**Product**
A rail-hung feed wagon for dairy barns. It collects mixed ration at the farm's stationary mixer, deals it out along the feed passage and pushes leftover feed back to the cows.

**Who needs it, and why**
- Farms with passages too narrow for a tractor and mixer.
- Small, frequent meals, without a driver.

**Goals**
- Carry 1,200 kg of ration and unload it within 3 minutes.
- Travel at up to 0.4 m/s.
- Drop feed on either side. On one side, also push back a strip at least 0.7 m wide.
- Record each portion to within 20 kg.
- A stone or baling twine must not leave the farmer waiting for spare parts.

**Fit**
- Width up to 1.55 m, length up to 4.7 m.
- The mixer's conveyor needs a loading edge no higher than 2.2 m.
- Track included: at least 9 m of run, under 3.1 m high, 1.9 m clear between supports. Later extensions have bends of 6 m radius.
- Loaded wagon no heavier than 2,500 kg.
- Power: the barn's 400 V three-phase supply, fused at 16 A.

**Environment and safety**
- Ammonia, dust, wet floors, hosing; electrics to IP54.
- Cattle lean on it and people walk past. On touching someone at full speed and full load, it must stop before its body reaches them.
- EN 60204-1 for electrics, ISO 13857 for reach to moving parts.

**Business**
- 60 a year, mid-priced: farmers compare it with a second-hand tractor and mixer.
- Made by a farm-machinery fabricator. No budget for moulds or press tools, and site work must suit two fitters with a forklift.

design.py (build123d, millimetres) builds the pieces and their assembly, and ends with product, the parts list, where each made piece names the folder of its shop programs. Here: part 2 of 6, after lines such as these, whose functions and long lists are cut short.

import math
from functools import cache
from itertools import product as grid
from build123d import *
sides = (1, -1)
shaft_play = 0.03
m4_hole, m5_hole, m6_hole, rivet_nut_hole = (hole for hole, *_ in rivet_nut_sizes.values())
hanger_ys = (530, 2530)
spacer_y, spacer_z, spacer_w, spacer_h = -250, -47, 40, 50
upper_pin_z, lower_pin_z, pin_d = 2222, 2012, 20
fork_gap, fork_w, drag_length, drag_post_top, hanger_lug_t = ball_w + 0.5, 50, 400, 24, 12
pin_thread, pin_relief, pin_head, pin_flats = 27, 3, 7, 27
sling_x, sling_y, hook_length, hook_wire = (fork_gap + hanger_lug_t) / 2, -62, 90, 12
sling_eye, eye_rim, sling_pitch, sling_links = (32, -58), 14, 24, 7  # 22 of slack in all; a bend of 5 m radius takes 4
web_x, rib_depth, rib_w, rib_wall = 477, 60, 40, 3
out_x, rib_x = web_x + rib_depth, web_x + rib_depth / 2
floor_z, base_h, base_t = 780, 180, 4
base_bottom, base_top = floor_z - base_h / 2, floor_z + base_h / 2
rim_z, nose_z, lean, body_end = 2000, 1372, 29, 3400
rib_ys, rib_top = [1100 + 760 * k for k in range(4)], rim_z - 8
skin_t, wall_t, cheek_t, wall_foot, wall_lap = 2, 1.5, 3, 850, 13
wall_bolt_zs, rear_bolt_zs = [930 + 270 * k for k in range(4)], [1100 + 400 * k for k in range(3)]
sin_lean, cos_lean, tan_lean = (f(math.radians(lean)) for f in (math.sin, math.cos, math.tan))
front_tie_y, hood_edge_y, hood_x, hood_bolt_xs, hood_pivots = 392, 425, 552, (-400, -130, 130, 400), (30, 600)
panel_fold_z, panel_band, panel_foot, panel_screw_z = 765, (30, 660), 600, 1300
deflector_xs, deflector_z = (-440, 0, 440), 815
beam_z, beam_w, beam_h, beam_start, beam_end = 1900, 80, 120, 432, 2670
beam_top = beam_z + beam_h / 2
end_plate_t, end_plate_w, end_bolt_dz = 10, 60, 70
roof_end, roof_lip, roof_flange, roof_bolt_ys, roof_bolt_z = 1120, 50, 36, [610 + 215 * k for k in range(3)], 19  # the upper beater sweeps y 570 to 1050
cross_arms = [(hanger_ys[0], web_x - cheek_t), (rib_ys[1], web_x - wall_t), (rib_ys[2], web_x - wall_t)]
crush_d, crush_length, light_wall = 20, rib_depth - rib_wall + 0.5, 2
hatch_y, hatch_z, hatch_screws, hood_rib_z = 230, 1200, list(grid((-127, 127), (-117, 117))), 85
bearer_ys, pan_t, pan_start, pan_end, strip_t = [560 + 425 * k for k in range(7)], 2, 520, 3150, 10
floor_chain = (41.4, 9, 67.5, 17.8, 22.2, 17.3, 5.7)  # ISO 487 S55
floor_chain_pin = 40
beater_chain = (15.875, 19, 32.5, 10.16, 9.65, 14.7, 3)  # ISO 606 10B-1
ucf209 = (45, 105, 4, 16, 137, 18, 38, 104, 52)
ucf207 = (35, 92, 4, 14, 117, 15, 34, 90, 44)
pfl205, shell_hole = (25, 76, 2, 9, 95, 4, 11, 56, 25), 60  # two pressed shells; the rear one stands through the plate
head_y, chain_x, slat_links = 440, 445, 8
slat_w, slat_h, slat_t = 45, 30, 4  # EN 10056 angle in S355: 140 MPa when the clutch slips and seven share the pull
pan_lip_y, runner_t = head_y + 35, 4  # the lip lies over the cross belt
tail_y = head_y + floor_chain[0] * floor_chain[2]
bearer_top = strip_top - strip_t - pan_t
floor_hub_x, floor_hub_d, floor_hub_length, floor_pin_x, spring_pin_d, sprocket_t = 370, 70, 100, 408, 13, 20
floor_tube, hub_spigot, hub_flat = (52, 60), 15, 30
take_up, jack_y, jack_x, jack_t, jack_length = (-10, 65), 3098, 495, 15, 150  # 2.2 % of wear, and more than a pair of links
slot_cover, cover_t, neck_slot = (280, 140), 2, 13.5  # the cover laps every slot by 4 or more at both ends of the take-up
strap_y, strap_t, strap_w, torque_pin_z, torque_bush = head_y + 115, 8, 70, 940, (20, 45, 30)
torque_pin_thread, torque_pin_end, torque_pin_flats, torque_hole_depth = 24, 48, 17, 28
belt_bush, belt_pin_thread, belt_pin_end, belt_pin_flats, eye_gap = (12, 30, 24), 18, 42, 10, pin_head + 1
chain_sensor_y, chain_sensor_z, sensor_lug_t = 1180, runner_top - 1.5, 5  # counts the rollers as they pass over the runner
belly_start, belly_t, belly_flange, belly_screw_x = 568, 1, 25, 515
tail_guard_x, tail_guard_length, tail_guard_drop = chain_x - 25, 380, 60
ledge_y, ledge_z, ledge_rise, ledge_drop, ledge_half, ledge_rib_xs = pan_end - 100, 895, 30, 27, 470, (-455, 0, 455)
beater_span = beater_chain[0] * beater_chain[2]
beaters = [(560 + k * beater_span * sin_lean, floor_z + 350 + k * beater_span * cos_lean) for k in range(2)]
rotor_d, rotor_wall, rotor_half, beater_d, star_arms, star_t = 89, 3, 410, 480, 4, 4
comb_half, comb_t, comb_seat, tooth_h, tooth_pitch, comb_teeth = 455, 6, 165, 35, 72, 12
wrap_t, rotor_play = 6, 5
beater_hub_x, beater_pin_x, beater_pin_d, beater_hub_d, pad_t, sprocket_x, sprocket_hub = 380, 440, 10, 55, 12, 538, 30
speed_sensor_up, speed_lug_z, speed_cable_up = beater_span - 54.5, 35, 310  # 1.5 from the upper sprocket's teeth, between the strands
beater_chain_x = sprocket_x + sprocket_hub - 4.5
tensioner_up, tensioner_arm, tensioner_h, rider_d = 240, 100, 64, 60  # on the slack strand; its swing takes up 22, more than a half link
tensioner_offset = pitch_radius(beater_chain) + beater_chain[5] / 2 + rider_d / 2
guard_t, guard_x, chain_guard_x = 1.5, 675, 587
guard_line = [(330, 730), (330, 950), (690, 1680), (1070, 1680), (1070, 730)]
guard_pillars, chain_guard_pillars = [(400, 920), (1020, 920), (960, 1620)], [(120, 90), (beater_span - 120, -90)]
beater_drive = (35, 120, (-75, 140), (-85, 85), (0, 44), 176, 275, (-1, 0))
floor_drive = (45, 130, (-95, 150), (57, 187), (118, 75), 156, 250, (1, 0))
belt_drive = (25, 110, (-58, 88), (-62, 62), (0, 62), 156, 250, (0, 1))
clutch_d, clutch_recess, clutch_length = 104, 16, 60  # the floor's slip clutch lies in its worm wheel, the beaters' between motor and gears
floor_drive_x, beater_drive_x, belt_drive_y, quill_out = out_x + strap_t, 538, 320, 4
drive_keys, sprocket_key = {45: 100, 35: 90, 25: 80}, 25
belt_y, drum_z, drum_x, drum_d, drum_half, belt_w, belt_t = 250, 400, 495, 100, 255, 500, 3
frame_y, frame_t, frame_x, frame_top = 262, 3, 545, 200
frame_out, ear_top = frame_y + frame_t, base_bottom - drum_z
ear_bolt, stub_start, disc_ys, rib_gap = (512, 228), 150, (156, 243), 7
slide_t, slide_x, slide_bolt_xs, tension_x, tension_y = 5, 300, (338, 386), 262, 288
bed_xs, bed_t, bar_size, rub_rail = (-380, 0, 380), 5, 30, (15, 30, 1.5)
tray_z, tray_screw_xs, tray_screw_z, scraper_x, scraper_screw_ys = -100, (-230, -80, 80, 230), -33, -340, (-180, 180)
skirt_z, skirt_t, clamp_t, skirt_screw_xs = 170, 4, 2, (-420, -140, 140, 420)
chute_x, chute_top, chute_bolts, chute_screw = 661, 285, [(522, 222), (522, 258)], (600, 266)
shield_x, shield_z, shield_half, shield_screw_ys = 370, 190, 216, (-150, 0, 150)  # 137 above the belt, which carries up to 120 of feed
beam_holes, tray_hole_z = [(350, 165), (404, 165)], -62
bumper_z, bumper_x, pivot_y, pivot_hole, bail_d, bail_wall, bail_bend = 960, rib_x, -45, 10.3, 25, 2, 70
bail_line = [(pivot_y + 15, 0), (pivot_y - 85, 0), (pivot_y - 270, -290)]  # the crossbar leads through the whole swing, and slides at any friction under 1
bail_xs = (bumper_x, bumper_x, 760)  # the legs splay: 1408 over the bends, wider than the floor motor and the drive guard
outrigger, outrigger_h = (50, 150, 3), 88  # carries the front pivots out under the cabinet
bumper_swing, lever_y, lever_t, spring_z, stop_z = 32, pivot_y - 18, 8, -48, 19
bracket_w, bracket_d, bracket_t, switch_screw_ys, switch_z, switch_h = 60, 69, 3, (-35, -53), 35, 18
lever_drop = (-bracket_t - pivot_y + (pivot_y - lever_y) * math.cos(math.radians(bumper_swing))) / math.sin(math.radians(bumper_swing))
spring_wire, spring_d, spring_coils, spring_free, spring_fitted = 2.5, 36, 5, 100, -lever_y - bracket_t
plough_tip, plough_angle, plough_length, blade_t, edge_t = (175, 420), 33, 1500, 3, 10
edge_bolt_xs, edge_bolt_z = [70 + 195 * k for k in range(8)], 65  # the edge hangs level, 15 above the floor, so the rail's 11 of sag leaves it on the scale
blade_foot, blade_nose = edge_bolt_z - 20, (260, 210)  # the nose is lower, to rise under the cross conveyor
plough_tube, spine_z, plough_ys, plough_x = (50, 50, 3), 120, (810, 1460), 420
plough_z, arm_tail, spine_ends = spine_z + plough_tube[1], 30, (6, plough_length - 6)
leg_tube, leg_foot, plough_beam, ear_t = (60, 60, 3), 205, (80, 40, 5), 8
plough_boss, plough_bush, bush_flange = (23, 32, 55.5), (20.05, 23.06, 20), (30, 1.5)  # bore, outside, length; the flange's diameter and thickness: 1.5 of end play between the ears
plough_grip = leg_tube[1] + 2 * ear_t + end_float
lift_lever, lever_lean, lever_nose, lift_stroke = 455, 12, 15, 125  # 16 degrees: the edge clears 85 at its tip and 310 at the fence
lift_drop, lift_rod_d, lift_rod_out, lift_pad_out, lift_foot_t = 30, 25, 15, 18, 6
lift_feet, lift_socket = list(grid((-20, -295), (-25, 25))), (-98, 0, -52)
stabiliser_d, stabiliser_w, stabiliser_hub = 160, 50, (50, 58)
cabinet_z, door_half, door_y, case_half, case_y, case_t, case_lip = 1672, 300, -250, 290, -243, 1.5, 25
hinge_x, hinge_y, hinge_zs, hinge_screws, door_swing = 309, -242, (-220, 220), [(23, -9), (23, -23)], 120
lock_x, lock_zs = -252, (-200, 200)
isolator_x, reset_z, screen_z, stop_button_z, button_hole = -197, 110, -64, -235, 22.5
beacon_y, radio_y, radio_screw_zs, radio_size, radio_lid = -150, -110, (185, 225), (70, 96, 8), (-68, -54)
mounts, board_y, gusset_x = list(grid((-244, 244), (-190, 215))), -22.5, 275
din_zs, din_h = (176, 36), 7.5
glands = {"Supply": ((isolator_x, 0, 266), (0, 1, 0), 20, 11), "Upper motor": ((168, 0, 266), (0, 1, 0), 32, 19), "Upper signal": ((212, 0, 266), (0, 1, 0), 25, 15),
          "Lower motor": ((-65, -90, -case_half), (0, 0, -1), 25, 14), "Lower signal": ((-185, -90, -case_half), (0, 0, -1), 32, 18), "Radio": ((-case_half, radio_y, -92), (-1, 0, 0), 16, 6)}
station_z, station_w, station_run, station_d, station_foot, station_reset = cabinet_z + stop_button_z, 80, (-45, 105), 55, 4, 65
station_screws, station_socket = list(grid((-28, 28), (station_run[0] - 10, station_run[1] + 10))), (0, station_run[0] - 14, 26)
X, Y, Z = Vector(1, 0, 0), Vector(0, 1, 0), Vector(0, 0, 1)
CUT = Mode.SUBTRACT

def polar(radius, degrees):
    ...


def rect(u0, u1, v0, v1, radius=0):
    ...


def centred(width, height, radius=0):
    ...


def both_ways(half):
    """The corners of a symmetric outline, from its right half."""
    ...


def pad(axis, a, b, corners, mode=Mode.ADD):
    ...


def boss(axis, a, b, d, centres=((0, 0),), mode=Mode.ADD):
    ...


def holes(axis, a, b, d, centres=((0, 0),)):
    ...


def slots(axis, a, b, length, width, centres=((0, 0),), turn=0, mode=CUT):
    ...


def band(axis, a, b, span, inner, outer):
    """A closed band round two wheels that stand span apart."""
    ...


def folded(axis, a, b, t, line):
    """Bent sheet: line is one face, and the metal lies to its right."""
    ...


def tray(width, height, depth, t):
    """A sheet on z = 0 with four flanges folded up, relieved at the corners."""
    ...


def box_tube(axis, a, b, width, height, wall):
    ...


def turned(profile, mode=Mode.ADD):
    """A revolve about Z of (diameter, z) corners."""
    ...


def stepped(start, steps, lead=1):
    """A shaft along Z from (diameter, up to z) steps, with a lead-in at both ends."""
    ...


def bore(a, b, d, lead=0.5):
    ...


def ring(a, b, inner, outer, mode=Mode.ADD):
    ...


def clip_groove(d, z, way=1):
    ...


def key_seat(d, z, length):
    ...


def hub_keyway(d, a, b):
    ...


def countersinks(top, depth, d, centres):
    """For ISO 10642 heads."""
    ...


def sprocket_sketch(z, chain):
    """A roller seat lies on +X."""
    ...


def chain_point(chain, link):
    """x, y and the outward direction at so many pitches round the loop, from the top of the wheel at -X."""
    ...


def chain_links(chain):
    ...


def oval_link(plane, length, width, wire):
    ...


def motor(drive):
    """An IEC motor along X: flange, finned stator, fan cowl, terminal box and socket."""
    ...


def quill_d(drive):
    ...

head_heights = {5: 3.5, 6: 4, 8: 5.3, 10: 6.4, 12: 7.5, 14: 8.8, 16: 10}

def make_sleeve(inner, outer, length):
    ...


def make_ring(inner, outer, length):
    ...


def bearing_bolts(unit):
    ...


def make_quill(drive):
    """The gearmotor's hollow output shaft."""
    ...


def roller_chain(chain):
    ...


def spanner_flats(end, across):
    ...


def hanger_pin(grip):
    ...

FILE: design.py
def make_safety_chain():
    with BuildPart() as part:
        for k in range(sling_links):
            oval_link((Plane.YZ, Plane.XZ)[k % 2].shift_origin((0, 0, sling_pitch * (k - sling_links // 2))), sling_pitch + 6, 22, 8)
    return part.part


def make_sling_eye():
    """Slides on to the middle of the trolley's buffer bar; a set screw keeps it there."""
    y, z = sling_eye
    side, top, lobe = spacer_w / 2 + eye_rim, spacer_h / 2 + eye_rim, hook_wire + eye_rim
    with BuildPart() as part:
        pad("x", -hanger_lug_t / 2, hanger_lug_t / 2, [(-side, top, eye_rim), (side, top, eye_rim), (y + lobe + 6, z - lobe, lobe), (y - eye_rim, z - lobe, lobe), (-side, -top, eye_rim)])
        pad("x", -hanger_lug_t, hanger_lug_t, centred(spacer_w + 0.6, spacer_h + 0.6, 3), CUT)
        holes("x", -hanger_lug_t, hanger_lug_t, 2 * hook_wire, [sling_eye])
        holes("z", 0, top, 6)
    return part.part


# ---------------------------------------------------------------- frame and hopper
def on_slant(up, out=0):
    """(y, z) at a distance up the line of the beaters, and out of it toward the front."""
    return beaters[0][0] + up * sin_lean - out * cos_lean, beaters[0][1] + up * cos_lean + out * sin_lean


def hood_y(z):
    """The rakers' front face."""
    return skin_t + (z - nose_z) * tan_lean


bay_ends = [belly_start, *[y + s * (plough_beam[0] / 2 + 1) for y in plough_ys for s in (-1, 1)]]
# Belly guards: middle and length
belly_bays = [((a + b) / 2, b - a) for a, b in zip(bay_ends[::2], bay_ends[1::2])] + [(body_end - tail_guard_length / 2, tail_guard_length)]


def belly_screw_y(length):
    return round(length / 2) - belly_flange


belly_screw_ys = [middle + s * belly_screw_y(length) for middle, length in belly_bays for s in sides]


def make_base_channel():
    stroke, middle = take_up[1] - take_up[0], tail_y + sum(take_up) / 2
    with BuildPart() as part:
        folded("y", skin_t + 3, body_end, base_t, [(rib_depth, -base_h / 2), (0, -base_h / 2), (0, base_h / 2), (rib_depth, base_h / 2)])
        holes("x", 0, base_t, 50, [(head_y, 0)])
        holes("x", 0, base_t, 15, [(head_y + u, v) for u, v in bearing_bolts(ucf209)])
        slots("x", 0, base_t, 50 + stroke, 50, [(middle, 0)])
        for u, v in bearing_bolts(ucf209):
            pad("x", 0, base_t, [(middle + u + y, v + z, r) for y, z, r in centred(stroke + neck_slot, neck_slot, 1)], CUT)
        holes("z", -base_h, base_h, m6_hole, [(belly_screw_x - web_x, y) for y in belly_screw_ys + [belt_y + y for y in shield_screw_ys]])
        holes("z", -base_h, base_h, 11, [(ear_bolt[0] - web_x, belt_y + s * ear_bolt[1]) for s in sides])
    return part.part


def make_floor_bearer():
    with BuildPart() as part:
        box_tube("x", -web_x, web_x, rib_w, rib_depth, light_wall)
        holes("z", 0, rib_depth, rivet_nut_hole, [(s * chain_x, 0) for s in sides])
    return part.part


def make_return_runner():
    with BuildPart() as part:
        pad("y", pan_start, pan_end, centred(40, runner_t))
        slots("z", -runner_t, runner_t, 32, 16, [(-20, chain_sensor_y)])
    return part.part


def sensor_lug(reach):
    with BuildPart() as part:
        pad("z", -sensor_lug_t, 0, rect(-20, reach, -20, 20, 8))
        holes("z", -sensor_lug_t, 0, 12.5)
    return part.part


def make_sensor_lug():
    return sensor_lug(80)


def make_speed_sensor_lug():
    return sensor_lug(beater_chain_x - web_x)


def upright(hand=1):
    box_tube("z", base_top, rib_top, rib_depth, rib_w, rib_wall)
    holes("x", -hand * rib_depth, 0, rivet_nut_hole, [(0, z) for z in wall_bolt_zs])


def make_front_upright():
    with BuildPart() as part:
        upright()
    return part.part


def make_upright():
    bolts = [(0, beam_z + s * end_bolt_dz) for s in sides]
    with BuildPart() as part:
        upright()
        holes("x", -rib_depth, 0, 13, bolts)
        holes("x", 0, rib_depth, crush_d + 0.5, bolts)
    return part.part


def make_crush_sleeve():
    return make_ring(13, crush_d, crush_length)


def rear_upright(hand):
    with BuildPart() as part:
        upright(hand)
        holes("y", 0, rib_w, rivet_nut_hole, [(0, z) for z in (*rear_bolt_zs, bumper_z, bumper_z + spring_z)])
    return part.part


def make_right_rear_upright():
    return rear_upright(1)


def make_left_rear_upright():
    return rear_upright(-1)


def make_front_post():
    drop = rib_w * math.tan(math.radians(lean / 2))
    with BuildPart() as part:
        box_tube("z", base_top, nose_z + 5, rib_depth, rib_w, rib_wall)
        pad("x", -rib_depth, rib_depth, [(-1.5 * rib_w, nose_z + drop), (1.5 * rib_w, nose_z - 2 * drop), (1.5 * rib_w, nose_z + drop)], CUT)
        holes("y", -rib_w, 0, rivet_nut_hole, [(0, z) for z in (bumper_z, bumper_z + spring_z)])
        holes("x", -rib_depth, rib_depth, rivet_nut_hole, [(0, panel_screw_z)])
    return part.part


def make_raker():
    """From the nose, up the slope; mitred to the post and cut level at the rim."""
    top, rise, run = (rib_top - nose_z) / cos_lean, rib_w * math.tan(math.radians(lean / 2)), rib_w * tan_lean
    with BuildPart() as part:
        box_tube("z", -5, top + rib_w, rib_depth, rib_w, light_wall)
        pad("x", -rib_depth, rib_depth, [(-1.5 * rib_w, -rise), (1.5 * rib_w, 2 * rise), (1.5 * rib_w, top + 2 * run), (-1.5 * rib_w, top - run)], Mode.INTERSECT)
        holes("x", -rib_depth, rib_depth, rivet_nut_hole, [(0, z) for z in hood_pivots])
    return part.part


def make_front_tie():
    with BuildPart() as part:
        box_tube("x", cheek_t - web_x, web_x - cheek_t, rib_depth, rib_w, light_wall)
        holes("z", 0, rib_w, rivet_nut_hole, [(x, 0) for x in hood_bolt_xs])
    return part.part


def wall_line(t):
    return [(-t, wall_foot), (-t, rim_z), (rib_depth, rim_z)]


def cheek():
    start, top = hood_edge_y + 5, rim_z - 12
    folded("y", start, rib_ys[0] - wall_lap - 1, cheek_t, wall_line(cheek_t))
    pad("x", -cheek_t, 0, [(skin_t, wall_foot), (start, wall_foot), (start, top), (hood_y(top), top), (skin_t, nose_z)])
    holes("x", -cheek_t, 0, 40, beaters)
    holes("x", -cheek_t, 0, 14, [(y + u, z + v) for y, z in beaters for u, v in bearing_bolts(ucf207)])
    pad("x", -cheek_t, 0, rect(hatch_y - 110, hatch_y + 110, hatch_z - 100, hatch_z + 100, 20), CUT)
    holes("x", -cheek_t, 0, rivet_nut_hole, [(hatch_y + u, hatch_z + v) for u, v in hatch_screws])
    holes("x", -cheek_t, 0, 13, [(hanger_ys[0], beam_z + s * end_bolt_dz) for s in sides])
    holes("x", -cheek_t, 0, 9, [(y, beam_top + roof_bolt_z) for y in roof_bolt_ys])


def make_right_cheek():
    with BuildPart() as part:
        cheek()
        holes("x", -cheek_t, 0, 9, [on_slant(tensioner_up, -tensioner_offset)])
    return part.part


def make_left_cheek():
    with BuildPart() as part:
        cheek()
        mirror(about=Plane.YZ, mode=Mode.REPLACE)
    return part.part


def make_hatch_cover():
    """Comes off to clear a blockage."""
    with BuildPart() as part:
        pad("z", 0, guard_t, centred(290, 270, 18))
        holes("z", 0, guard_t, 9, hatch_screws)
    return part.part


wall_middle, wall_half = (rib_ys[0] + rib_ys[-1]) / 2, (rib_ys[-1] - rib_ys[0]) / 2 + wall_lap


def make_side_wall():
    with BuildPart() as part:
        folded("y", -wall_half, wall_half, wall_t, wall_line(wall_t))
        holes("x", -wall_t, 0, 9, [(y - wall_middle, z) for y in rib_ys for z in wall_bolt_zs])
        holes("x", -wall_t, 0, 13, [(y - wall_middle, beam_z + s * end_bolt_dz) for y in rib_ys[1:3] for s in sides])
    return part.part


def make_rear_wall():
    with BuildPart() as part:
        folded("x", -out_x, out_x, wall_t, [(40, base_bottom), (0, base_bottom), (0, rim_z), (40, rim_z)])
        holes("y", 0, wall_t, 9, [(s * rib_x, z) for s in sides for z in (*rear_bolt_zs, bumper_z, bumper_z + spring_z)])
        holes("y", 0, wall_t, m5_hole, [(x, station_z + z) for x, z in station_screws])
        slots("y", 0, wall_t, slot_cover[1] + 10, 5, [(s * (web_x + base_t + cover_t / 2), floor_z) for s in sides], 90)  # the slot covers run out through these as the chains wear
    return part.part


def make_front_panel():
    edge, band_x, top = out_x + skin_t, web_x - cheek_t - 1, nose_z - 3
    with BuildPart() as part:
        folded("z", base_bottom + 2, top, skin_t, [(edge, rib_w), (edge, 0), (-edge, 0), (-edge, rib_w)])
        pad("y", 0, skin_t, rect(-band_x - 3, band_x + 3, panel_foot, panel_fold_z + 6), CUT)
        folded("x", -band_x, band_x, skin_t, [(panel_band[0], panel_foot), panel_band, (0, panel_fold_z), (0, top)])
        holes("y", 0, skin_t, 9, [*[(s * rib_x, bumper_z + z) for s in sides for z in (0, spring_z)], *[(x, deflector_z) for x in deflector_xs]])
        holes("x", -edge, edge, 9, [(skin_t + rib_w / 2, panel_screw_z)])
    return part.part


def make_feed_deflector():
    with BuildPart() as part:
        folded("x", -468, 468, skin_t, [(60, -120), (0, -25), (0, 20)])
        holes("y", 0, skin_t, 9, [(x, 0) for x in deflector_xs])
    return part.part


def hood_point(y, z):
    """A point of the wagon in the hood's own frame, which starts at the nose and runs up the slope."""
    return (y - skin_t) * cos_lean - (z - nose_z) * sin_lean, (y - skin_t) * sin_lean + (z - nose_z) * cos_lean


def hood_top_holes(xs):
    with BuildSketch(Plane((0, *hood_point(front_tie_y, rim_z)), X, (0, -sin_lean, cos_lean))) as sketch:
        with Locations(*[(x, 0) for x in xs]):
            Circle(4.5)
    extrude(sketch.sketch, 5, both=True, mode=CUT)


def hood_line(start, lift):
    """The outer face, lift above the hood's skin."""
    return [(-skin_t - lift, start), hood_point(hood_y(rim_z + lift) - (skin_t + lift) / cos_lean, rim_z + lift), hood_point(hood_edge_y, rim_z + lift)]


def make_hood():
    line = hood_line(2, 0)
    with BuildPart() as part:
        folded("z", line[0][1], line[1][1] - 8, skin_t, [(hood_x, 42), (hood_x, -skin_t), (-hood_x, -skin_t), (-hood_x, 42)])
        folded("x", 6 - hood_x, hood_x - 6, skin_t, line)
        holes("x", -hood_x, hood_x, 9, [(rib_w / 2, z) for z in hood_pivots])
        hood_top_holes(hood_bolt_xs)
    return part.part


def make_hood_rib():
    """Backs the hood where the cabinet's gussets bear on it."""
    with BuildPart() as part:
        pad("x", -471, 471, rect(0, 50, -2, 2))
    return part.part


def make_chafe_cap():
    with BuildPart() as part:
        folded("x", 2 - hood_x, -100, guard_t, hood_line(645, guard_t))
        hood_top_holes(hood_bolt_xs[:2])
    return part.part


def make_hood_spacer():
    return make_sleeve(9, 24, hood_x - skin_t - out_x)


def make_top_beam():
    with BuildPart() as part:
        box_tube("y", beam_start, beam_end, beam_w, beam_h, 5)
    return part.part


def cross_arm(wall):
    with BuildPart() as part:
        box_tube("x", beam_w / 2, wall - end_plate_t, 40, 100, 4)
        holes("z", -50, 0, 6, [(beam_w, 0)])  # weld vent
    return part.part


def make_front_arm():
    return cross_arm(cross_arms[0][1])


def make_cross_arm():
    return cross_arm(cross_arms[1][1])


def make_arm_plate():
    with BuildPart() as part:
        pad("x", -end_plate_t, 0, centred(end_plate_w, 2 * end_bolt_dz + 40, 8))
        holes("x", -end_plate_t, 0, 13, [(0, s * end_bolt_dz) for s in sides])
    return part.part


def make_beater_roof():
    """Lies on the top beam and carries the hood on over both beaters. Its lips press a heaped load under it, and the cables pass between them."""
    half, start, lug_y = web_x - cheek_t, front_tie_y + rib_depth / 2 + 1, hanger_ys[0]
    notch_x, notch_start, notch_end = half - end_plate_t - head_heights[12] - 2, lug_y - end_plate_w / 2 - 2, lug_y + end_plate_w / 2 + 2
    with BuildPart() as part:
        folded("y", notch_end, rib_ys[0] - rib_w / 2, wall_t, [(half, roof_flange), (half, 0), (-half, 0), (-half, roof_flange)])
        pad("z", 0, wall_t, both_ways([(half, start, 3), (half, notch_start, 3), (notch_x, notch_start, 2), (notch_x, notch_end), (half - 4, notch_end), (half - 4, roof_end - 5)]))
        for s in sides:
            folded("x", s * 130, s * (half - 4), wall_t, [(roof_end + roof_lip, roof_lip), (roof_end, 0), (roof_end - 20, 0)])
        pad("z", 0, wall_t, rect(-36, 36, start - 10, lug_y + 60, 5), CUT)  # hanger lugs
        pad("z", 0, wall_t, rect(-32, 32, lug_y + drag_length - 32, lug_y + drag_length + 32, 8), CUT)  # drag post
        holes("x", -half, half, 9, [(y, roof_bolt_z) for y in roof_bolt_ys])
    return part.part


# ---------------------------------------------------------------- floor conveyor
def make_floor_pan():
    with BuildPart() as part:
        pad("z", 0, pan_t, both_ways([(chain_x - 30, pan_lip_y, 5), (chain_x - 30, pan_start, 5), (web_x - 1, pan_start, 3), (web_x - 1, pan_end, 3)]))
        holes("z", 0, pan_t, 9, [(s * chain_x, y) for s in sides for y in bearer_ys])
    return part.part


def make_wear_strip():
    with BuildPart() as part:
        pad("y", pan_start, pan_end, rect(-12.5, 12.5, 0, strip_t))
        countersinks(strip_t, strip_t, 8, [(0, y) for y in bearer_ys])
    return part.part


tab_t, tab_hole, chain_half = 5, (17, 36), floor_chain[4] / 2 + floor_chain[6]
slat_heels = [Pos(x, y, 0) * Rot(0, 0, turn - 90) * Pos(-slat_w / 2, -slat_h / 2, 0) for x, y, turn in (chain_point(floor_chain, k + 7.5) for k in range(0, chain_links(floor_chain), slat_links))]


def make_floor_chain(hand):
    """With an attachment for each slat, on the side toward the other chain."""
    with BuildPart() as tab:
        pad("x", -tab_t, 0, rect(7, 27, hand * (chain_half - 1), hand * (tab_hole[1] + 12)))
        holes("x", -tab_t, 0, 9, [(tab_hole[0], hand * tab_hole[1])])
    with BuildPart() as part:
        roller_chain(floor_chain)
        with Locations(*slat_heels):
            add(tab.part)
    return part.part


def make_slat():
    """The upright leg pushes and the flat leg trails over the pan; both tip clean over the belt as they round the head."""
    half = chain_x - floor_chain_pin / 2 - 1
    with BuildPart() as part:
        pad("z", -half, half, [(0, 0), (slat_w, 0), (slat_w, slat_t), (slat_t, slat_t), (slat_t, slat_h), (0, slat_h)])
        holes("x", 0, slat_t, 9, [(tab_hole[0], s * (chain_x - tab_hole[1])) for s in sides])
    return part.part


def make_floor_shaft_tube():
    return make_ring(*floor_tube, 2 * floor_hub_x)


sprocket_seat = chain_x - floor_hub_x - sprocket_t / 2


def make_floor_hub():
    """The spigot centres it in the tube, and the flat clocks the sprocket. Both hubs are welded on one mandrel, pinned through their cross holes."""
    with BuildPart() as part:
        stepped(-hub_spigot, [(floor_tube[0] - 0.3, 0), (floor_hub_d, sprocket_seat), (floor_hub_d - 4.3, floor_hub_length)])
        bore(-hub_spigot, floor_hub_length, ucf209[0], 1)
        pad("z", sprocket_seat, floor_hub_length, rect(hub_flat, floor_hub_d, -hub_flat, hub_flat), CUT)
        holes("y", -floor_hub_d, floor_hub_d, spring_pin_d, [(0, floor_pin_x - floor_hub_x)])
    return part.part


def make_floor_sprocket():
    with BuildPart() as part:
        extrude(sprocket_sketch(-sprocket_t / 2, floor_chain), sprocket_t)
        holes("z", -sprocket_t, sprocket_t, floor_hub_d - 4)
        pad("z", -sprocket_t / 2, sprocket_t / 2, rect(hub_flat + 0.15, floor_hub_d / 2, -20, 20))
    return part.part


def stub(d, start, end, pin_x, pin):
    """A stub shaft from its inner end; the other places are measured from the wagon's middle."""
    stepped(0, [(d - shaft_play, end - start)])
    if pin:
        holes("y", -d, d, pin, [(0, pin_x - start)])


def drive_stub(drive, start, face, pin_x, pin):
    d, width = drive[:2]
    with BuildPart() as part:
        stub(d, start, face + width + quill_out + 6, pin_x, pin)
        key_seat(d, face + width / 2 - start, drive_keys[d])
        clip_groove(d, face + width + quill_out - start)
    return part.part


def make_floor_stub():
    with BuildPart() as part:
        stub(ucf209[0], floor_hub_x, out_x - 1, floor_pin_x, spring_pin_d)
    return part.part


def make_floor_drive_stub():
    return drive_stub(floor_drive, floor_hub_x, floor_drive_x, floor_pin_x, spring_pin_d)


def make_floor_reducer():
    with BuildPart() as part:
        pad("z", 0, floor_drive[1], [(-90, floor_drive[3][0]), (-90, -90, 80), (90, -90, 80), (90, floor_drive[3][0])])
        fillet(part.faces().sort_by(Axis.Z)[-1].edges().filter_by(lambda e: e.center().Y < floor_drive[3][0] - 1), 25)
        holes("z", 0, floor_drive[1], quill_d(floor_drive) + 0.2)
        holes("z", floor_drive[1] - clutch_recess, floor_drive[1], clutch_d + 4)
    return part.part


def make_floor_quill():
    """The hollow shaft with its slip clutch: a slotted nut presses disc springs on the worm wheel's friction cones."""
    face = floor_drive[1]
    quill = make_quill(floor_drive)
    with BuildPart() as part:
        add(quill)
        ring(face - clutch_recess + 0.1, face - 10, quill_d(floor_drive) - 2, clutch_d)
        ring(face - 10, face, quill_d(floor_drive) - 2, clutch_d - 10)
        holes("z", face - 10, face, 8, [polar(clutch_d / 2 - 5, 45 + 90 * k) for k in range(4)])
    return part.part


floor_torque = (strap_y - head_y, torque_pin_z - floor_z)


def make_floor_motor():
    """The worm housing with its helical stage and motor."""
    with BuildPart() as part:
        pad("x", *floor_drive[2], rect(*floor_drive[3], 0, floor_drive[1], 10))
        boss("x", floor_drive[2][0] - 6, floor_drive[2][0], 80, [(floor_drive[4][0], floor_drive[1] / 2)])
        motor(floor_drive)
        holes("z", 0, torque_hole_depth, 16, [floor_torque])
    return part.part


def make_torque_strap():
    with BuildPart() as part:
        pad("x", 0, strap_t, rect(-strap_w / 2, strap_w / 2, base_bottom, torque_pin_z + strap_w / 2, 6))
        holes("x", 0, strap_t, torque_bush[1] + 1, [(0, torque_pin_z)])
    return part.part


def make_strap_eye():
    return make_sleeve(torque_bush[1] - 0.05, torque_bush[1] + 12, torque_bush[2])


def torque_pin(thread, length, d, end, across):
    """Screwed into the gearbox on the bench; it slides into a rubber bush, so the box follows its shaft."""
    with BuildPart() as part:
        stepped(-length, [(thread, -pin_relief), (thread - 3, 0), (d + 12, pin_head), (d - 0.05, end)], 1.5)
        spanner_flats(end, across)
    return part.part


def make_torque_pin():
    return torque_pin(16, torque_pin_thread, torque_bush[0], torque_pin_end, torque_pin_flats)


def make_jack_lug():
    with BuildPart() as part:
        pad("y", 0, jack_t, [(web_x + base_t - jack_x, -25), (22, -25, 8), (22, 25, 8), (web_x + base_t - jack_x, 25)])
        holes("y", 0, jack_t, 12)
    return part.part


def make_slot_cover():
    """Slides with a tail bearing and keeps fingers out of the take-up slots; the notch passes the jack lug."""
    with BuildPart() as part:
        pad("z", 0, cover_t, centred(*slot_cover, 6))
        pad("z", 0, cover_t, rect(-slot_cover[0], jack_y + jack_t + 7 - tail_y - take_up[0], -33, 33, 5), CUT)
        holes("z", 0, cover_t, ucf209[0] + 5)
        holes("z", 0, cover_t, 13, bearing_bolts(ucf209))
    return part.part


tail_bolt_length = 45


def make_tail_bolt():
    """ISO 8678 M12: the square neck runs in the channel's slot, so the nut is worked from outside alone."""
    with BuildPart() as part:
        turned([(0, -tail_bolt_length), (12, -tail_bolt_length), (12, 0), (26.6, 0), (26.6, 1.5), (16, 6.8, 8), (0, 6.8)])
        pad("z", -3.6, 0, centred(12.6, 12.6, 1))
    return part.part


def make_tail_skirt():
    """Wipes the pan between the slats, and clears the chains."""
    wipe, inner = bearer_top + pan_t + 2 - ledge_z, chain_x - floor_chain_pin / 2 - 3
    with BuildPart() as part:
        pad("y", 0, skirt_t, both_ways([(inner, wipe, 3), (inner, -42, 3), (ledge_half, -42, 3), (ledge_half, 15, 3)]))
        holes("y", 0, skirt_t, 7, [(x, 0) for x in skirt_screw_xs])
    return part.part


ledge_reach = body_end - ledge_y


def make_tail_ledge():
    """Roofs the tail shaft at 45 degrees, laps the pan by 100 and ends 12 above the slats. From the skirt's screws; the skirt lies on y = 0."""
    run = ledge_reach - skin_t
    with BuildPart() as part:
        folded("x", -ledge_half, ledge_half, skin_t, [(-run, ledge_rise + run + 30), (-run, ledge_rise + run), (0, ledge_rise), (0, -ledge_drop)])
        holes("y", -skin_t, 0, m6_hole, [(x, 0) for x in skirt_screw_xs])
    return part.part


def make_ledge_rib():
    rise = ledge_rise - skin_t * math.sqrt(2)
    with BuildPart() as part:
        pad("x", -skin_t / 2, skin_t / 2, [(-10, 0, 3), (-10, rise + 10), (10 - ledge_reach, rise + ledge_reach - 10), (-ledge_reach, rise + ledge_reach - 20), (-ledge_reach, 0)])
    return part.part


def belly_guard(length):
    """Covers the edge of a plough beam, and roofs the belt's and the plough's drives. The returning slats sweep it clear into the open bay behind."""
    half, rows = length / 2 - 1, int(length // 200)
    folded("x", -out_x, out_x, belly_t, [(-half, -belly_flange), (-half, 0), (half, 0), (half, -belly_flange)])
    holes("z", -belly_t, 0, 7, [(s * belly_screw_x, t * belly_screw_y(length)) for s in sides for t in sides])
    slots("z", -belly_t, 0, 150, 6, [(90 * k, 190 * (row - (rows - 1) / 2)) for k in range(-4, 5) for row in range(rows)], 90)


def make_front_belly_guard():
    with BuildPart() as part:
        belly_guard(belly_bays[0][1])
    return part.part


def make_middle_belly_guard():
    middle, length = belly_bays[1]
    with BuildPart() as part:
        belly_guard(length)
        pad("z", -belly_t, 0, rect(chain_x - 23, out_x + 10, chain_sensor_y - middle - 25, chain_sensor_y - middle + 25, 5), CUT)
    return part.part


def make_rear_belly_guard():
    """Lies under the nip of one tail sprocket, outboard of the slats; feed falls out between the two."""
    half = tail_guard_length / 2 - 1
    with BuildPart() as part:
        folded("y", -half, half, guard_t, [(tail_guard_x, -tail_guard_drop), (tail_guard_x, 0), (out_x, 0)])
        holes("z", -guard_t, 0, 7, [(belly_screw_x, s * belly_screw_y(tail_guard_length)) for s in sides])
        slots("z", -guard_t, 0, 140, 6, list(grid((chain_x, chain_x + 20), (-80, 80))), 90)
    return part.part


# ---------------------------------------------------------------- beaters
rotor_bore = rotor_d - 2 * rotor_wall


def make_beater_tube():
    return make_ring(rotor_bore, rotor_d, 2 * rotor_half)


def make_beater_star():
    """Each arm has a step on its leading side for a comb."""
    tip = beater_d / 2 - tooth_h - 5
    arm = [(40, -40, 30), (tip, -24, 8), (tip, 0, 0), (comb_seat, 0, 0), (comb_seat, 14, 3)]
    with BuildPart() as part:
        pad("z", -star_t / 2, star_t / 2, [(*tuple(Vector(x, y).rotate(Axis.Z, 360 * k / star_arms))[:2], corner) for k in range(star_arms) for x, y, corner in arm])
        holes("z", -star_t, star_t, rotor_d + 0.4)
    return part.part

def make_beater_comb():
    """Spans the hopper. Every other one is turned end for end, so its teeth follow in the gaps."""
    tip, root = beater_d / 2, beater_d / 2 - tooth_h
    teeth = [(r, tooth_pitch * (k - comb_teeth / 2 + 0.25) + z, 3) for k in range(comb_teeth) for r, z in ((root, -28), (tip, -10), (tip, 10), (root, 28))]
    with BuildPart() as part:
        pad("y", -comb_t / 2, comb_t / 2, [(comb_seat, -comb_half), (root, -comb_half, 3), *teeth, (root, comb_half, 3), (comb_seat, comb_half)])
    return part.part


def make_beater_hub():
    """Both hubs are welded in last, on one ground mandrel through their bores, so the stubs run in line whatever the tube does."""
    length = web_x - cheek_t - wrap_t - rotor_play - beater_hub_x
    with BuildPart() as part:
        stepped(0, [(rotor_bore - 0.4, rotor_half - beater_hub_x), (rotor_d, rotor_half - beater_hub_x + 6), (beater_hub_d, length)])
        bore(0, length, ucf207[0], 1)
        holes("y", -beater_hub_d, beater_hub_d, beater_pin_d, [(0, beater_pin_x - beater_hub_x)])
    return part.part


def make_wrap_ring():
    """Keeps straw from winding into the gap between hub and cheek."""
    return make_ring(beater_hub_d - 13, beater_hub_d + 25, wrap_t)


def make_beater_stub():
    with BuildPart() as part:
        stub(ucf207[0], beater_hub_x, out_x - 1, beater_pin_x, beater_pin_d)
    return part.part


def make_sprocket_stub():
    with BuildPart() as part:
        stub(ucf207[0], beater_hub_x, sprocket_x + sprocket_hub + 4, beater_pin_x, beater_pin_d)
        key_seat(ucf207[0], sprocket_x + sprocket_hub / 2 - beater_hub_x, sprocket_key)
    return part.part


def make_beater_drive_stub():
    return drive_stub(beater_drive, beater_hub_x, beater_drive_x, beater_pin_x, beater_pin_d)


set_screw_z = 9


def make_beater_sprocket():
    with BuildPart() as part:
        boss("z", 0, sprocket_hub, 66)
        extrude(sprocket_sketch(sprocket_hub - 9, beater_chain), 9)
        bore(0, sprocket_hub, ucf207[0])
        hub_keyway(ucf207[0], 0, sprocket_hub)
        holes("x", 0, 34, 8, [(0, set_screw_z)])
    return part.part


def make_bearing_pad():
    with BuildPart() as part:
        pad("z", 0, pad_t, centred(125, 125, 15))
        holes("z", 0, pad_t, 60)
        holes("z", 0, pad_t, 12, bearing_bolts(ucf207))
    return part.part


def pillar(length):
    with BuildPart() as part:
        boss("z", 0, length, 20)
        holes("z", length - 24, length, 8)
    return part.part


def make_guard_pillar():
    return pillar(guard_x - guard_t - web_x)


def make_chain_guard_pillar():
    return pillar(chain_guard_x - guard_t - web_x)


def make_chain_tensioner():
    with BuildPart() as part:
        boss("z", 0, tensioner_h, 45)
        slots("z", tensioner_h - 5, tensioner_h, tensioner_arm + 25, 25, [(-tensioner_arm / 2, 0)], mode=Mode.ADD)
        holes("z", 0, 22, 8)
    return part.part


def make_chain_rider():
    middle = beater_chain_x - web_x
    with BuildPart() as part:
        stepped(tensioner_h, [(20, middle - 10), (rider_d, middle + 10)])
    return part.part


def make_chain_guard():
    with BuildPart() as part:
        tray(beater_span + 190, 250, chain_guard_x - web_x - 3, guard_t)
        holes("z", 0, guard_t, 9, [(u - beater_span / 2, -out) for u, out in chain_guard_pillars])
        slots("y", 0, 250, 40, 20, [(speed_cable_up - beater_span / 2, chain_guard_x - web_x - 3)], 90)  # the speed sensor's cable way
    return part.part


def make_guard_face():
    with BuildPart() as part:
        pad("x", 0, guard_t, [(*p, 3) for p in guard_line])
        holes("x", 0, guard_t, 9, guard_pillars)
        slots("x", 0, guard_t, 90, 6, [(1000, beaters[0][1] + 16 * k) for k in range(-5, 6)])  # air for the motor's fan
    return part.part


def make_guard_rim():
    deep = guard_x - web_x - 3
    with BuildPart() as part:
        folded("x", guard_t, deep, guard_t, guard_line)
        pad("y", 0, body_end, rect(guard_x - out_x - 3, deep, base_bottom, base_top + 8), CUT)
        pad("z", guard_line[2][1] - 5, guard_line[2][1], rect(deep - 30, deep + 10, 1005, 1045, 8), CUT)  # cable way
    return part.part


# ---------------------------------------------------------------- cross conveyor
def make_conveyor_side():
    with BuildPart() as part:
        pad("y", 0, frame_t, rect(-frame_x, frame_x, -50, frame_top))
        for s in sides:
            folded("x", s * (web_x + 3), s * frame_x, frame_t, [(0, frame_top), (0, ear_top), (frame_out - ear_bolt[1] + 30, ear_top)])
            slots("y", 0, frame_t, 300, 32, [(s * frame_x + s * 5, 0)])
            slots("y", 0, frame_t, 190, shell_hole - 2, [(s * frame_x + s * 5, 0)])
        holes("z", frame_top + 1, ear_top, 10, [(s * ear_bolt[0], frame_out - ear_bolt[1]) for s in sides])
        holes("y", 0, frame_t, rivet_nut_hole, [(0, 0), *[(s * x, 0) for s in sides for x in slide_bolt_xs]])
        holes("y", 0, frame_t, m6_hole, [*[(x, tray_screw_z) for x in tray_screw_xs], *[(s * x, z) for s in sides for x, z in chute_bolts]])
    return part.part


def make_conveyor_beam():
    with BuildPart() as part:
        folded("x", -frame_x, frame_x, skin_t, [(0, 105), (-35, 105), (-35, frame_top - 2), (0, frame_top - 2)])
        holes("y", -40, -30, 11, beam_holes)
    return part.part


def make_rub_rail():
    with BuildPart() as part:
        box_tube("x", -frame_x, frame_x, *rub_rail)
    return part.part


bed_screw_y = (frame_y + rib_gap) / 2


def make_bed_bar():
    with BuildPart() as part:
        box_tube("y", -frame_y, frame_y, bar_size, bar_size, light_wall)
        holes("z", 0, bar_size, m5_hole, [(0, s * bed_screw_y) for s in sides])
    return part.part


def make_slider_bed():
    with BuildPart() as part:
        pad("z", 0, bed_t, rect(-430, 430, rib_gap, frame_y - 4, 5))
        countersinks(bed_t, bed_t, 5, [(x, bed_screw_y) for x in bed_xs])
    return part.part


def make_skirt_bar():
    with BuildPart() as part:
        box_tube("x", -frame_x + 5, frame_x - 5, bar_size, bar_size, light_wall)
        holes("y", 0, bar_size, m6_hole, [(x, 0) for x in skirt_screw_xs])
    return part.part


def make_belt_skirt():
    with BuildPart() as part:
        pad("y", 0, skirt_t, rect(-frame_x + 5, frame_x - 5, drum_d / 2 + belt_t + 1 - skirt_z, 15, 3))
        holes("y", 0, skirt_t, 7, [(x, 0) for x in skirt_screw_xs])
    return part.part


def make_skirt_strip():
    with BuildPart() as part:
        pad("y", 0, clamp_t, centred(920, 25, 3))
        holes("y", 0, clamp_t, 6.6, [(x, 0) for x in skirt_screw_xs])
    return part.part


def make_spill_plate():
    """Clamps the rear skirt, and leads what the returning slats drop back onto the belt."""
    with BuildPart() as part:
        folded("x", -470, 470, clamp_t, [(0, -12), (0, 20), (-85, 105)])
        holes("y", 0, clamp_t, 6.6, [(x, 0) for x in skirt_screw_xs])
    return part.part


def make_take_up_plate():
    """From the drum's axis, lying on z = 0."""
    heel = slide_x - drum_x
    with BuildPart() as part:
        folded("y", -47, 47, slide_t, [(-30, 0), (heel, 0), (heel, 34)])
        slots("z", 0, slide_t, 150, 94, [(-24, 0)], mode=Mode.ADD)
        holes("z", 0, slide_t, shell_hole)
        slots("z", 0, slide_t, 28, 9, [(x - drum_x, 0) for x in slide_bolt_xs])
    return part.part


def make_tension_lug():
    with BuildPart() as part:
        pad("x", 0, 8, [(-13, 0), (13, 0), (13, 36, 6), (-13, 36, 6)])
        holes("x", 0, 8, 8, [(0, tension_y - frame_out)])
    return part.part


def make_bearing_cap():
    with BuildPart() as part:
        turned([(44, pfl205[6]), (48, pfl205[6]), (48, 32, 6), (0, 32), (0, 30), (44, 30, 4)])
    return part.part


def make_drum_tube():
    """Its ends are welded in with both journals clamped in line in one vee fixture; the discs' play lets the tube follow them."""
    return make_ring(rotor_bore, rotor_d, 2 * drum_half)


def make_drum_disc():
    return make_ring(pfl205[0] + 0.2, rotor_bore - 0.4, 8)


def make_drum_lagging():
    """Two to a drum; the belt's tracking rib runs between them."""
    return make_ring(rotor_d, drum_d, drum_half - rib_gap)


def make_drum_stub():
    with BuildPart() as part:
        stub(pfl205[0], stub_start, frame_out + slide_t + pfl205[8] + 2, 0, 0)
    return part.part


def make_drum_drive_stub():
    return drive_stub(belt_drive, stub_start, belt_drive_y, 0, 0)


def make_belt_torque_pin():
    return torque_pin(12, belt_pin_thread, belt_bush[0], belt_pin_end, belt_pin_flats)


def torque_eye(bush, wall, length):
    """Welded on by its foot; the rubber bush is pressed into its mouth, at z = 0, up to a shoulder."""
    seat = bush[1] - 0.05
    with BuildPart() as part:
        stepped(0, [(bush[1] + 2 * wall, length)], 0.5)
        turned([(0, 0), (seat + 2, 0), (seat, 1), (seat, bush[2]), (bush[1] - 3, bush[2]), (bush[1] - 3, length), (0, length)], CUT)
    return part.part


def make_belt_torque_eye():
    return torque_eye(belt_bush, 3, belt_drive_y - frame_out - slide_t - eye_gap)


def make_beater_torque_eye():
    return torque_eye(torque_bush, 5, beater_drive_x - web_x - eye_gap)


def make_belt():
    with BuildPart() as part:
        band("y", -belt_w / 2, belt_w / 2, 2 * drum_x, drum_d / 2, drum_d / 2 + belt_t)
        band("y", -4, 4, 2 * drum_x, drum_d / 2 - 4, drum_d / 2 + 1)
    return part.part


def make_belt_tray():
    edge = frame_out + skin_t
    with BuildPart() as part:
        folded("x", -440, 440, skin_t, [(edge, -18), (edge, tray_z), (-edge, tray_z), (-edge, -18)])
        pad("y", -edge, edge, both_ways([(370, tray_z - 1), (370, tray_z + 6), (438, -52), (285, -52), (255, -19)]), Mode.INTERSECT)
        holes("y", -edge, edge, 6.6, [(x, tray_screw_z) for x in tray_screw_xs])
        holes("y", -edge, edge, 11, [(0, tray_hole_z)])
        holes("z", tray_z, tray_z + skin_t, 6.6, [(scraper_x, y) for y in scraper_screw_ys])
        slots("z", tray_z, tray_z + skin_t, 440, 50, [(scraper_x + 45, 0)], 90)  # scrapings fall through
    return part.part


def make_belt_scraper():
    with BuildPart() as part:
        pad("y", -belt_w / 2, belt_w / 2, rect(-10, 10, 0, -tray_z - skin_t - drum_d / 2 - belt_t))
        holes("z", 0, 26, 6, [(0, y) for y in scraper_screw_ys])
    return part.part


def make_chute_cheek():
    inner = frame_x + 3
    with BuildPart() as part:
        pad("y", -1.5, 1.5, [(492, chute_top, 3), (492, frame_top + 3, 3), (inner, frame_top + 3, 2), (inner, -65, 10), (chute_x, -65, 55), (chute_x, chute_top, 3)])
        holes("y", -2, 2, 6.6, [*chute_bolts, chute_screw])
    return part.part


def make_chute_cover():
    start = frame_x + 3
    with BuildPart() as part:
        folded("y", 9 - frame_out, frame_out - 9, skin_t, [(start, chute_top), (chute_x, chute_top), (chute_x, 130)])
        folded("x", start, chute_x - 9, skin_t, [(-frame_out, chute_top - 34), (-frame_out, chute_top), (frame_out, chute_top), (frame_out, chute_top - 34)])
        holes("y", -frame_out, frame_out, m6_hole, [chute_screw])
    return part.part


def make_chute_shield():
    """Roofs the belt behind each mouth, between it and the head sprocket; feed slides off its slope."""
    knee, flange = web_x - 3, ear_bolt[1] - 34
    with BuildPart() as part:
        folded("y", -shield_half, shield_half, guard_t, [(shield_x, shield_z), (knee, ear_top), (out_x, ear_top)])
        for s in sides:
            pad("z", ear_top - guard_t, ear_top, rect(web_x + 1, out_x + 10, s * flange, s * (shield_half + 10), 3), CUT)
        holes("z", ear_top - guard_t, ear_top, 7, [(belly_screw_x, y) for y in shield_screw_ys])
    return part.part


# ---------------------------------------------------------------- bumpers and plough
bail_side = [(x, *p) for x, p in zip(bail_xs, bail_line)]
bail_points = [(-x, *p) for x, *p in bail_side] + bail_side[::-1]
stop_d = 12
stop_y = lever_y + stop_d / 2


def make_bumper_bail():
    with BuildPart() as part:
        with BuildLine():
            FilletPolyline(*bail_points, radius=bail_bend)
        with BuildSketch(Plane(bail_points[0], z_dir=-Y)):
            Circle(bail_d / 2)
            Circle(bail_d / 2 - bail_wall, mode=CUT)
        sweep()
        holes("x", -out_x, out_x, pivot_hole, [(pivot_y, 0)])
    return part.part


def make_bumper_lever():
    with BuildPart() as part:
        pad("y", -lever_t, 0, rect(-20, 20, -lever_drop, switch_z + switch_h / 2, 4))
        holes("y", -lever_t, 0, bail_d + 0.4)
        holes("y", -lever_t, 0, 8, [(0, spring_z)])
    return part.part


def make_bumper_bracket():
    half = bracket_w / 2
    with BuildPart() as part:
        folded("z", -130, switch_z + switch_h / 2, bracket_t, [(-half, -bracket_d), (-half, 0), (half, 0), (half, -bracket_d)])
        holes("x", -half, half, pivot_hole, [(pivot_y, 0)])
        holes("x", -half, half, 8.3, [(stop_y, stop_z)])
        slots("x", 0, half, 7.5, 4.5, [(y, switch_z) for y in switch_screw_ys])  # sets the trip point
        holes("y", -bracket_t, 0, 9, [(0, 0), (0, spring_z)])
    return part.part


def make_bumper_outrigger():
    """A slice of box section, from its middle. A key reaches the screws in its back through the rivet nuts in its front."""
    spots = [(0, s * spring_z / 2) for s in sides]
    with BuildPart() as part:
        box_tube("z", -outrigger_h / 2, outrigger_h / 2, *outrigger)
        holes("y", -outrigger[1], 0, rivet_nut_hole, spots)
        holes("y", 0, outrigger[1], 9, spots)
    return part.part


def make_pivot_spacer():
    return make_sleeve(10.5, 20, (bracket_w - bail_d) / 2 - bracket_t - 0.3)


def make_stop_sleeve():
    return make_ring(stop_d - 3, stop_d, bracket_w - 2 * bracket_t)


seat_t = 4


def make_spring_seat():
    return make_ring(8.5, spring_d - 2 * spring_wire - 1, seat_t)


def make_bumper_spring():
    return make_ring(spring_d - 2 * spring_wire, spring_d, spring_fitted)


switch_lead = (13, pivot_y, 15)


def make_bumper_switch():
    wall = bracket_w / 2 - bracket_t
    with BuildPart() as part:
        pad("x", -1, wall, rect(lever_y + 3, lever_y + 43, -switch_h / 2, switch_h / 2, 3))
        boss("z", 0, switch_lead[2], 10, [switch_lead[:2]])
        holes("x", wall - 10, wall, 4, [(y, 0) for y in switch_screw_ys])
    return part.part


def make_plough_blade():
    run, top = blade_nose
    with BuildPart() as part:
        folded("x", run, plough_length, blade_t, [(35, 290), (0, 255), (0, blade_foot)])
        pad("y", -blade_t, 0, [(0, blade_foot), (run, blade_foot), (run, top), (0, top, 5)])
        holes("y", -blade_t, 0, 9, [(x, edge_bolt_z) for x in edge_bolt_xs])
    return part.part


def make_plough_spine():
    """Backs the blade from end to end; its mitres lie along the rail, in the blade's lee."""
    half, angle = plough_tube[0] / 2, math.radians(plough_angle)
    run, start, end = 2 * half / math.tan(angle), spine_ends[0], spine_ends[1] - blade_t / math.sin(angle)
    with BuildPart() as part:
        box_tube("x", 0, plough_length + run, *plough_tube)
        pad("z", -half, half, [(start, half), (start + run, -half), (end + run, -half), (end, half)], Mode.INTERSECT)
        holes("z", -plough_tube[1], 0, 6, [(plough_length / 2, 0)])  # weld vent
    return part.part


def make_spine_gusset():
    """Closes the spine and props the blade's lower corner."""
    deep, half = round(plough_tube[0] / math.sin(math.radians(plough_angle))), plough_tube[1] / 2
    with BuildPart() as part:
        pad("x", -blade_t, 0, [(0, blade_foot), (0, spine_z + half), (-deep, spine_z + half, 6), (-deep, spine_z - half, 6), (-10, blade_foot, 3)])
    return part.part


def plough_arm(y):
    """From its pivot; it lies on the spine, mitred to the blade's back."""
    slope, w = math.tan(math.radians(plough_angle)), plough_tube[0]
    end = plough_tip[0] - (y - plough_tip[1]) * slope + blade_t / math.cos(math.radians(plough_angle)) - plough_x
    with BuildPart() as part:
        box_tube("x", end - w, arm_tail, *plough_tube)
        pad("z", -w, w, [(end + w * slope, -w), (end - w * slope, w), (end - 2 * w, w), (end - 2 * w, -w)], CUT)
        holes("y", -w, w, plough_boss[1])
    return part.part


def make_short_plough_arm():
    return plough_arm(plough_ys[0])


def make_long_plough_arm():
    return plough_arm(plough_ys[1])


def make_plough_boss():
    inner, outer, length = plough_boss
    return make_sleeve(inner, outer - 0.2, length)


def make_plough_bush():
    inner, outer, length = plough_bush
    with BuildPart() as part:
        stepped(-length, [(outer, 0), bush_flange], 0.5)
        bore(-length, bush_flange[1], inner, 0.3)
    return part.part


def make_plough_pin():
    return hanger_pin(plough_grip)


def make_plough_ear():
    leg = rib_x - plough_x
    with BuildPart() as part:
        pad("y", -ear_t / 2, ear_t / 2, [(-26, -24, 20), (16, -24, 20), (leg + 18, 45, 3), (leg + 18, 135, 3), (leg - 24, 135, 3), (-26, 18, 20)])
        holes("y", -ear_t, ear_t, pin_d)
    return part.part


lever_head = polar(lift_lever, 90 + lever_lean)
lift_x = plough_x + lever_head[0] - lever_nose - head_heights[12] - lift_pad_out - lift_rod_out


def make_plough_lever():
    (x, z), foot = lever_head, plough_tube[1] / 2
    with BuildPart() as part:
        pad("y", -ear_t / 2, ear_t / 2, [(-60, foot), (20, foot), (x + 11, z), (x - 11, z)])
        boss("y", -ear_t / 2, ear_t / 2, 2 * lever_nose, [lever_head])
    return part.part


def make_lift_actuator():
    """Along X from the mouth of its tube: gear case behind, motor below, two feet above."""
    with BuildPart() as part:
        boss("x", -230, 0, 36)
        pad("x", -280, -230, rect(-28, 28, -80, lift_drop, 8))
        boss("x", -230, -110, 52, [lift_socket[1:]])
        boss("x", -110, lift_socket[0], 12, [lift_socket[1:]])
        pad("x", -35, -5, rect(-14, 14, 0, lift_drop))
        for x, _ in lift_feet[::2]:
            pad("z", lift_drop - lift_foot_t, lift_drop, rect(x - 15, x + 18, -34, 34, 4))
        holes("z", 0, lift_drop, 6.6, lift_feet)
        holes("x", -200, 0, lift_rod_d + 0.1)
    return part.part


def make_lift_rod():
    with BuildPart() as part:
        boss("x", -200, lift_rod_out, lift_rod_d)
        holes("x", lift_rod_out - 35, lift_rod_out, 12)
    return part.part


def make_plough_edge():
    with BuildPart() as part:
        pad("y", 0, edge_t, rect(-15, plough_length + 15, -50, 25, 3))
        slots("y", 0, edge_t, 21, 9, [(x, 6) for x in edge_bolt_xs], 90)  # set down as it wears
    return part.part


def make_plough_strip():
    with BuildPart() as part:
        pad("x", 0, plough_length, rect(0, 4, -20, 20))
        holes("y", 0, 4, 9, [(x, 0) for x in edge_bolt_xs])
    return part.part


def make_plough_leg():
    with BuildPart() as part:
        box_tube("z", leg_foot, base_bottom - plough_beam[1], *leg_tube)
    return part.part


def make_plough_beam():
    with BuildPart() as part:
        box_tube("x", -out_x, out_x, *plough_beam)
        holes("z", -plough_beam[1], 0, m6_hole, [(lift_x + x, y) for x, y in lift_feet])  # the middle beam carries the actuator; in the others they drain
    return part.part


def make_stabiliser_wheel():
    hub, length = stabiliser_hub
    with BuildPart() as part:
        stepped(-stabiliser_w / 2, [(stabiliser_d, stabiliser_w / 2)], 2)
        boss("z", -length / 2, length / 2, hub)
        bore(-length / 2, length / 2, pin_d + 0.2, 1)
    return part.part


# ---------------------------------------------------------------- cabinet
def gusset():
    foot, top = 1440, 1925
    skin = lambda z: hood_y(z) - skin_t / cos_lean
    folded("z", foot, top, 3, [(gusset_x, 20), (gusset_x, 0), (gusset_x - 50, 0)])
    pad("x", gusset_x - 3, gusset_x, [(20, foot), (skin(foot), foot), (skin(top), top), (20, top)])
    holes("y", 0, 3, rivet_nut_hole, [(x, cabinet_z + z) for x, z in mounts if x > 0])


def make_right_gusset():
    with BuildPart() as part:
        gusset()
    return part.part


def make_left_gusset():
    with BuildPart() as part:
        gusset()
        mirror(about=Plane.YZ, mode=Mode.REPLACE)
    return part.part


def gland_holes(axis):
    k = "xyz".index(axis)
    for at, way, thread, _ in glands.values():
        if way[k]:
            holes(axis, at[k] - 2, at[k] + 2, thread + 0.4, [at[:k] + at[k + 1:]])


def make_cabinet_case():
    lip = case_half - case_lip
    with BuildPart() as part:
        folded("z", case_t - case_half, case_half - case_t, case_t, [(-lip, case_y), (-case_half, case_y), (-case_half, 0), (case_half, 0), (case_half, case_y), (lip, case_y)])
        holes("y", -case_t, 0, 9, mounts)
        holes("x", -case_half, case_t - case_half, 4.5, [(radio_y, z) for z in radio_screw_zs])
        holes("x", case_half - case_t, case_half, 6.4, [(hinge_y + y, h + z) for h in hinge_zs for y, z in hinge_screws])
        gland_holes("x")
        gland_holes("y")
    return part.part


def case_end(s):
    lip = case_half - case_lip
    folded("x", 0.3 - lip, lip - 0.3, case_t, [(case_y, s * lip), (case_y, s * case_half), (0, s * case_half)][::s])
    pad("z", s * case_half, s * (case_half - case_t), rect(-case_half, case_half, case_y + 5, 0, 3))
    for t in sides:
        pad("z", s * case_half, s * (case_half - case_t), [(t * (lip + 1.2), case_y), (t * case_half, case_y, 3), (t * case_half, case_y + 10), (t * (lip + 1.2), case_y + 10)])


def make_cabinet_roof():
    with BuildPart() as part:
        case_end(1)
        holes("z", case_half - case_t, case_half, button_hole, [(0, beacon_y)])
    return part.part


def make_cabinet_floor():
    with BuildPart() as part:
        case_end(-1)
        gland_holes("z")
    return part.part


door_buttons = [(isolator_x, din_zs[0]), (0, reset_z), (0, stop_button_z), *[(lock_x, z) for z in lock_zs]]


def make_cabinet_door():
    """Face down on z = 0, its top toward -Y."""
    with BuildPart() as part:
        tray(2 * door_half, 2 * door_half, 16, case_t)
        holes("z", 0, case_t, button_hole, [(x, -z) for x, z in door_buttons])
        pad("z", 0, case_t, rect(-86, 86, -screen_z - 56, -screen_z + 56, 2), CUT)
        holes("z", 0, case_t, 4.5, [(x, -screen_z - z) for x, z in screen_screws])
    return part.part


gasket_t = 8  # soft foam, squeezed to 5.5
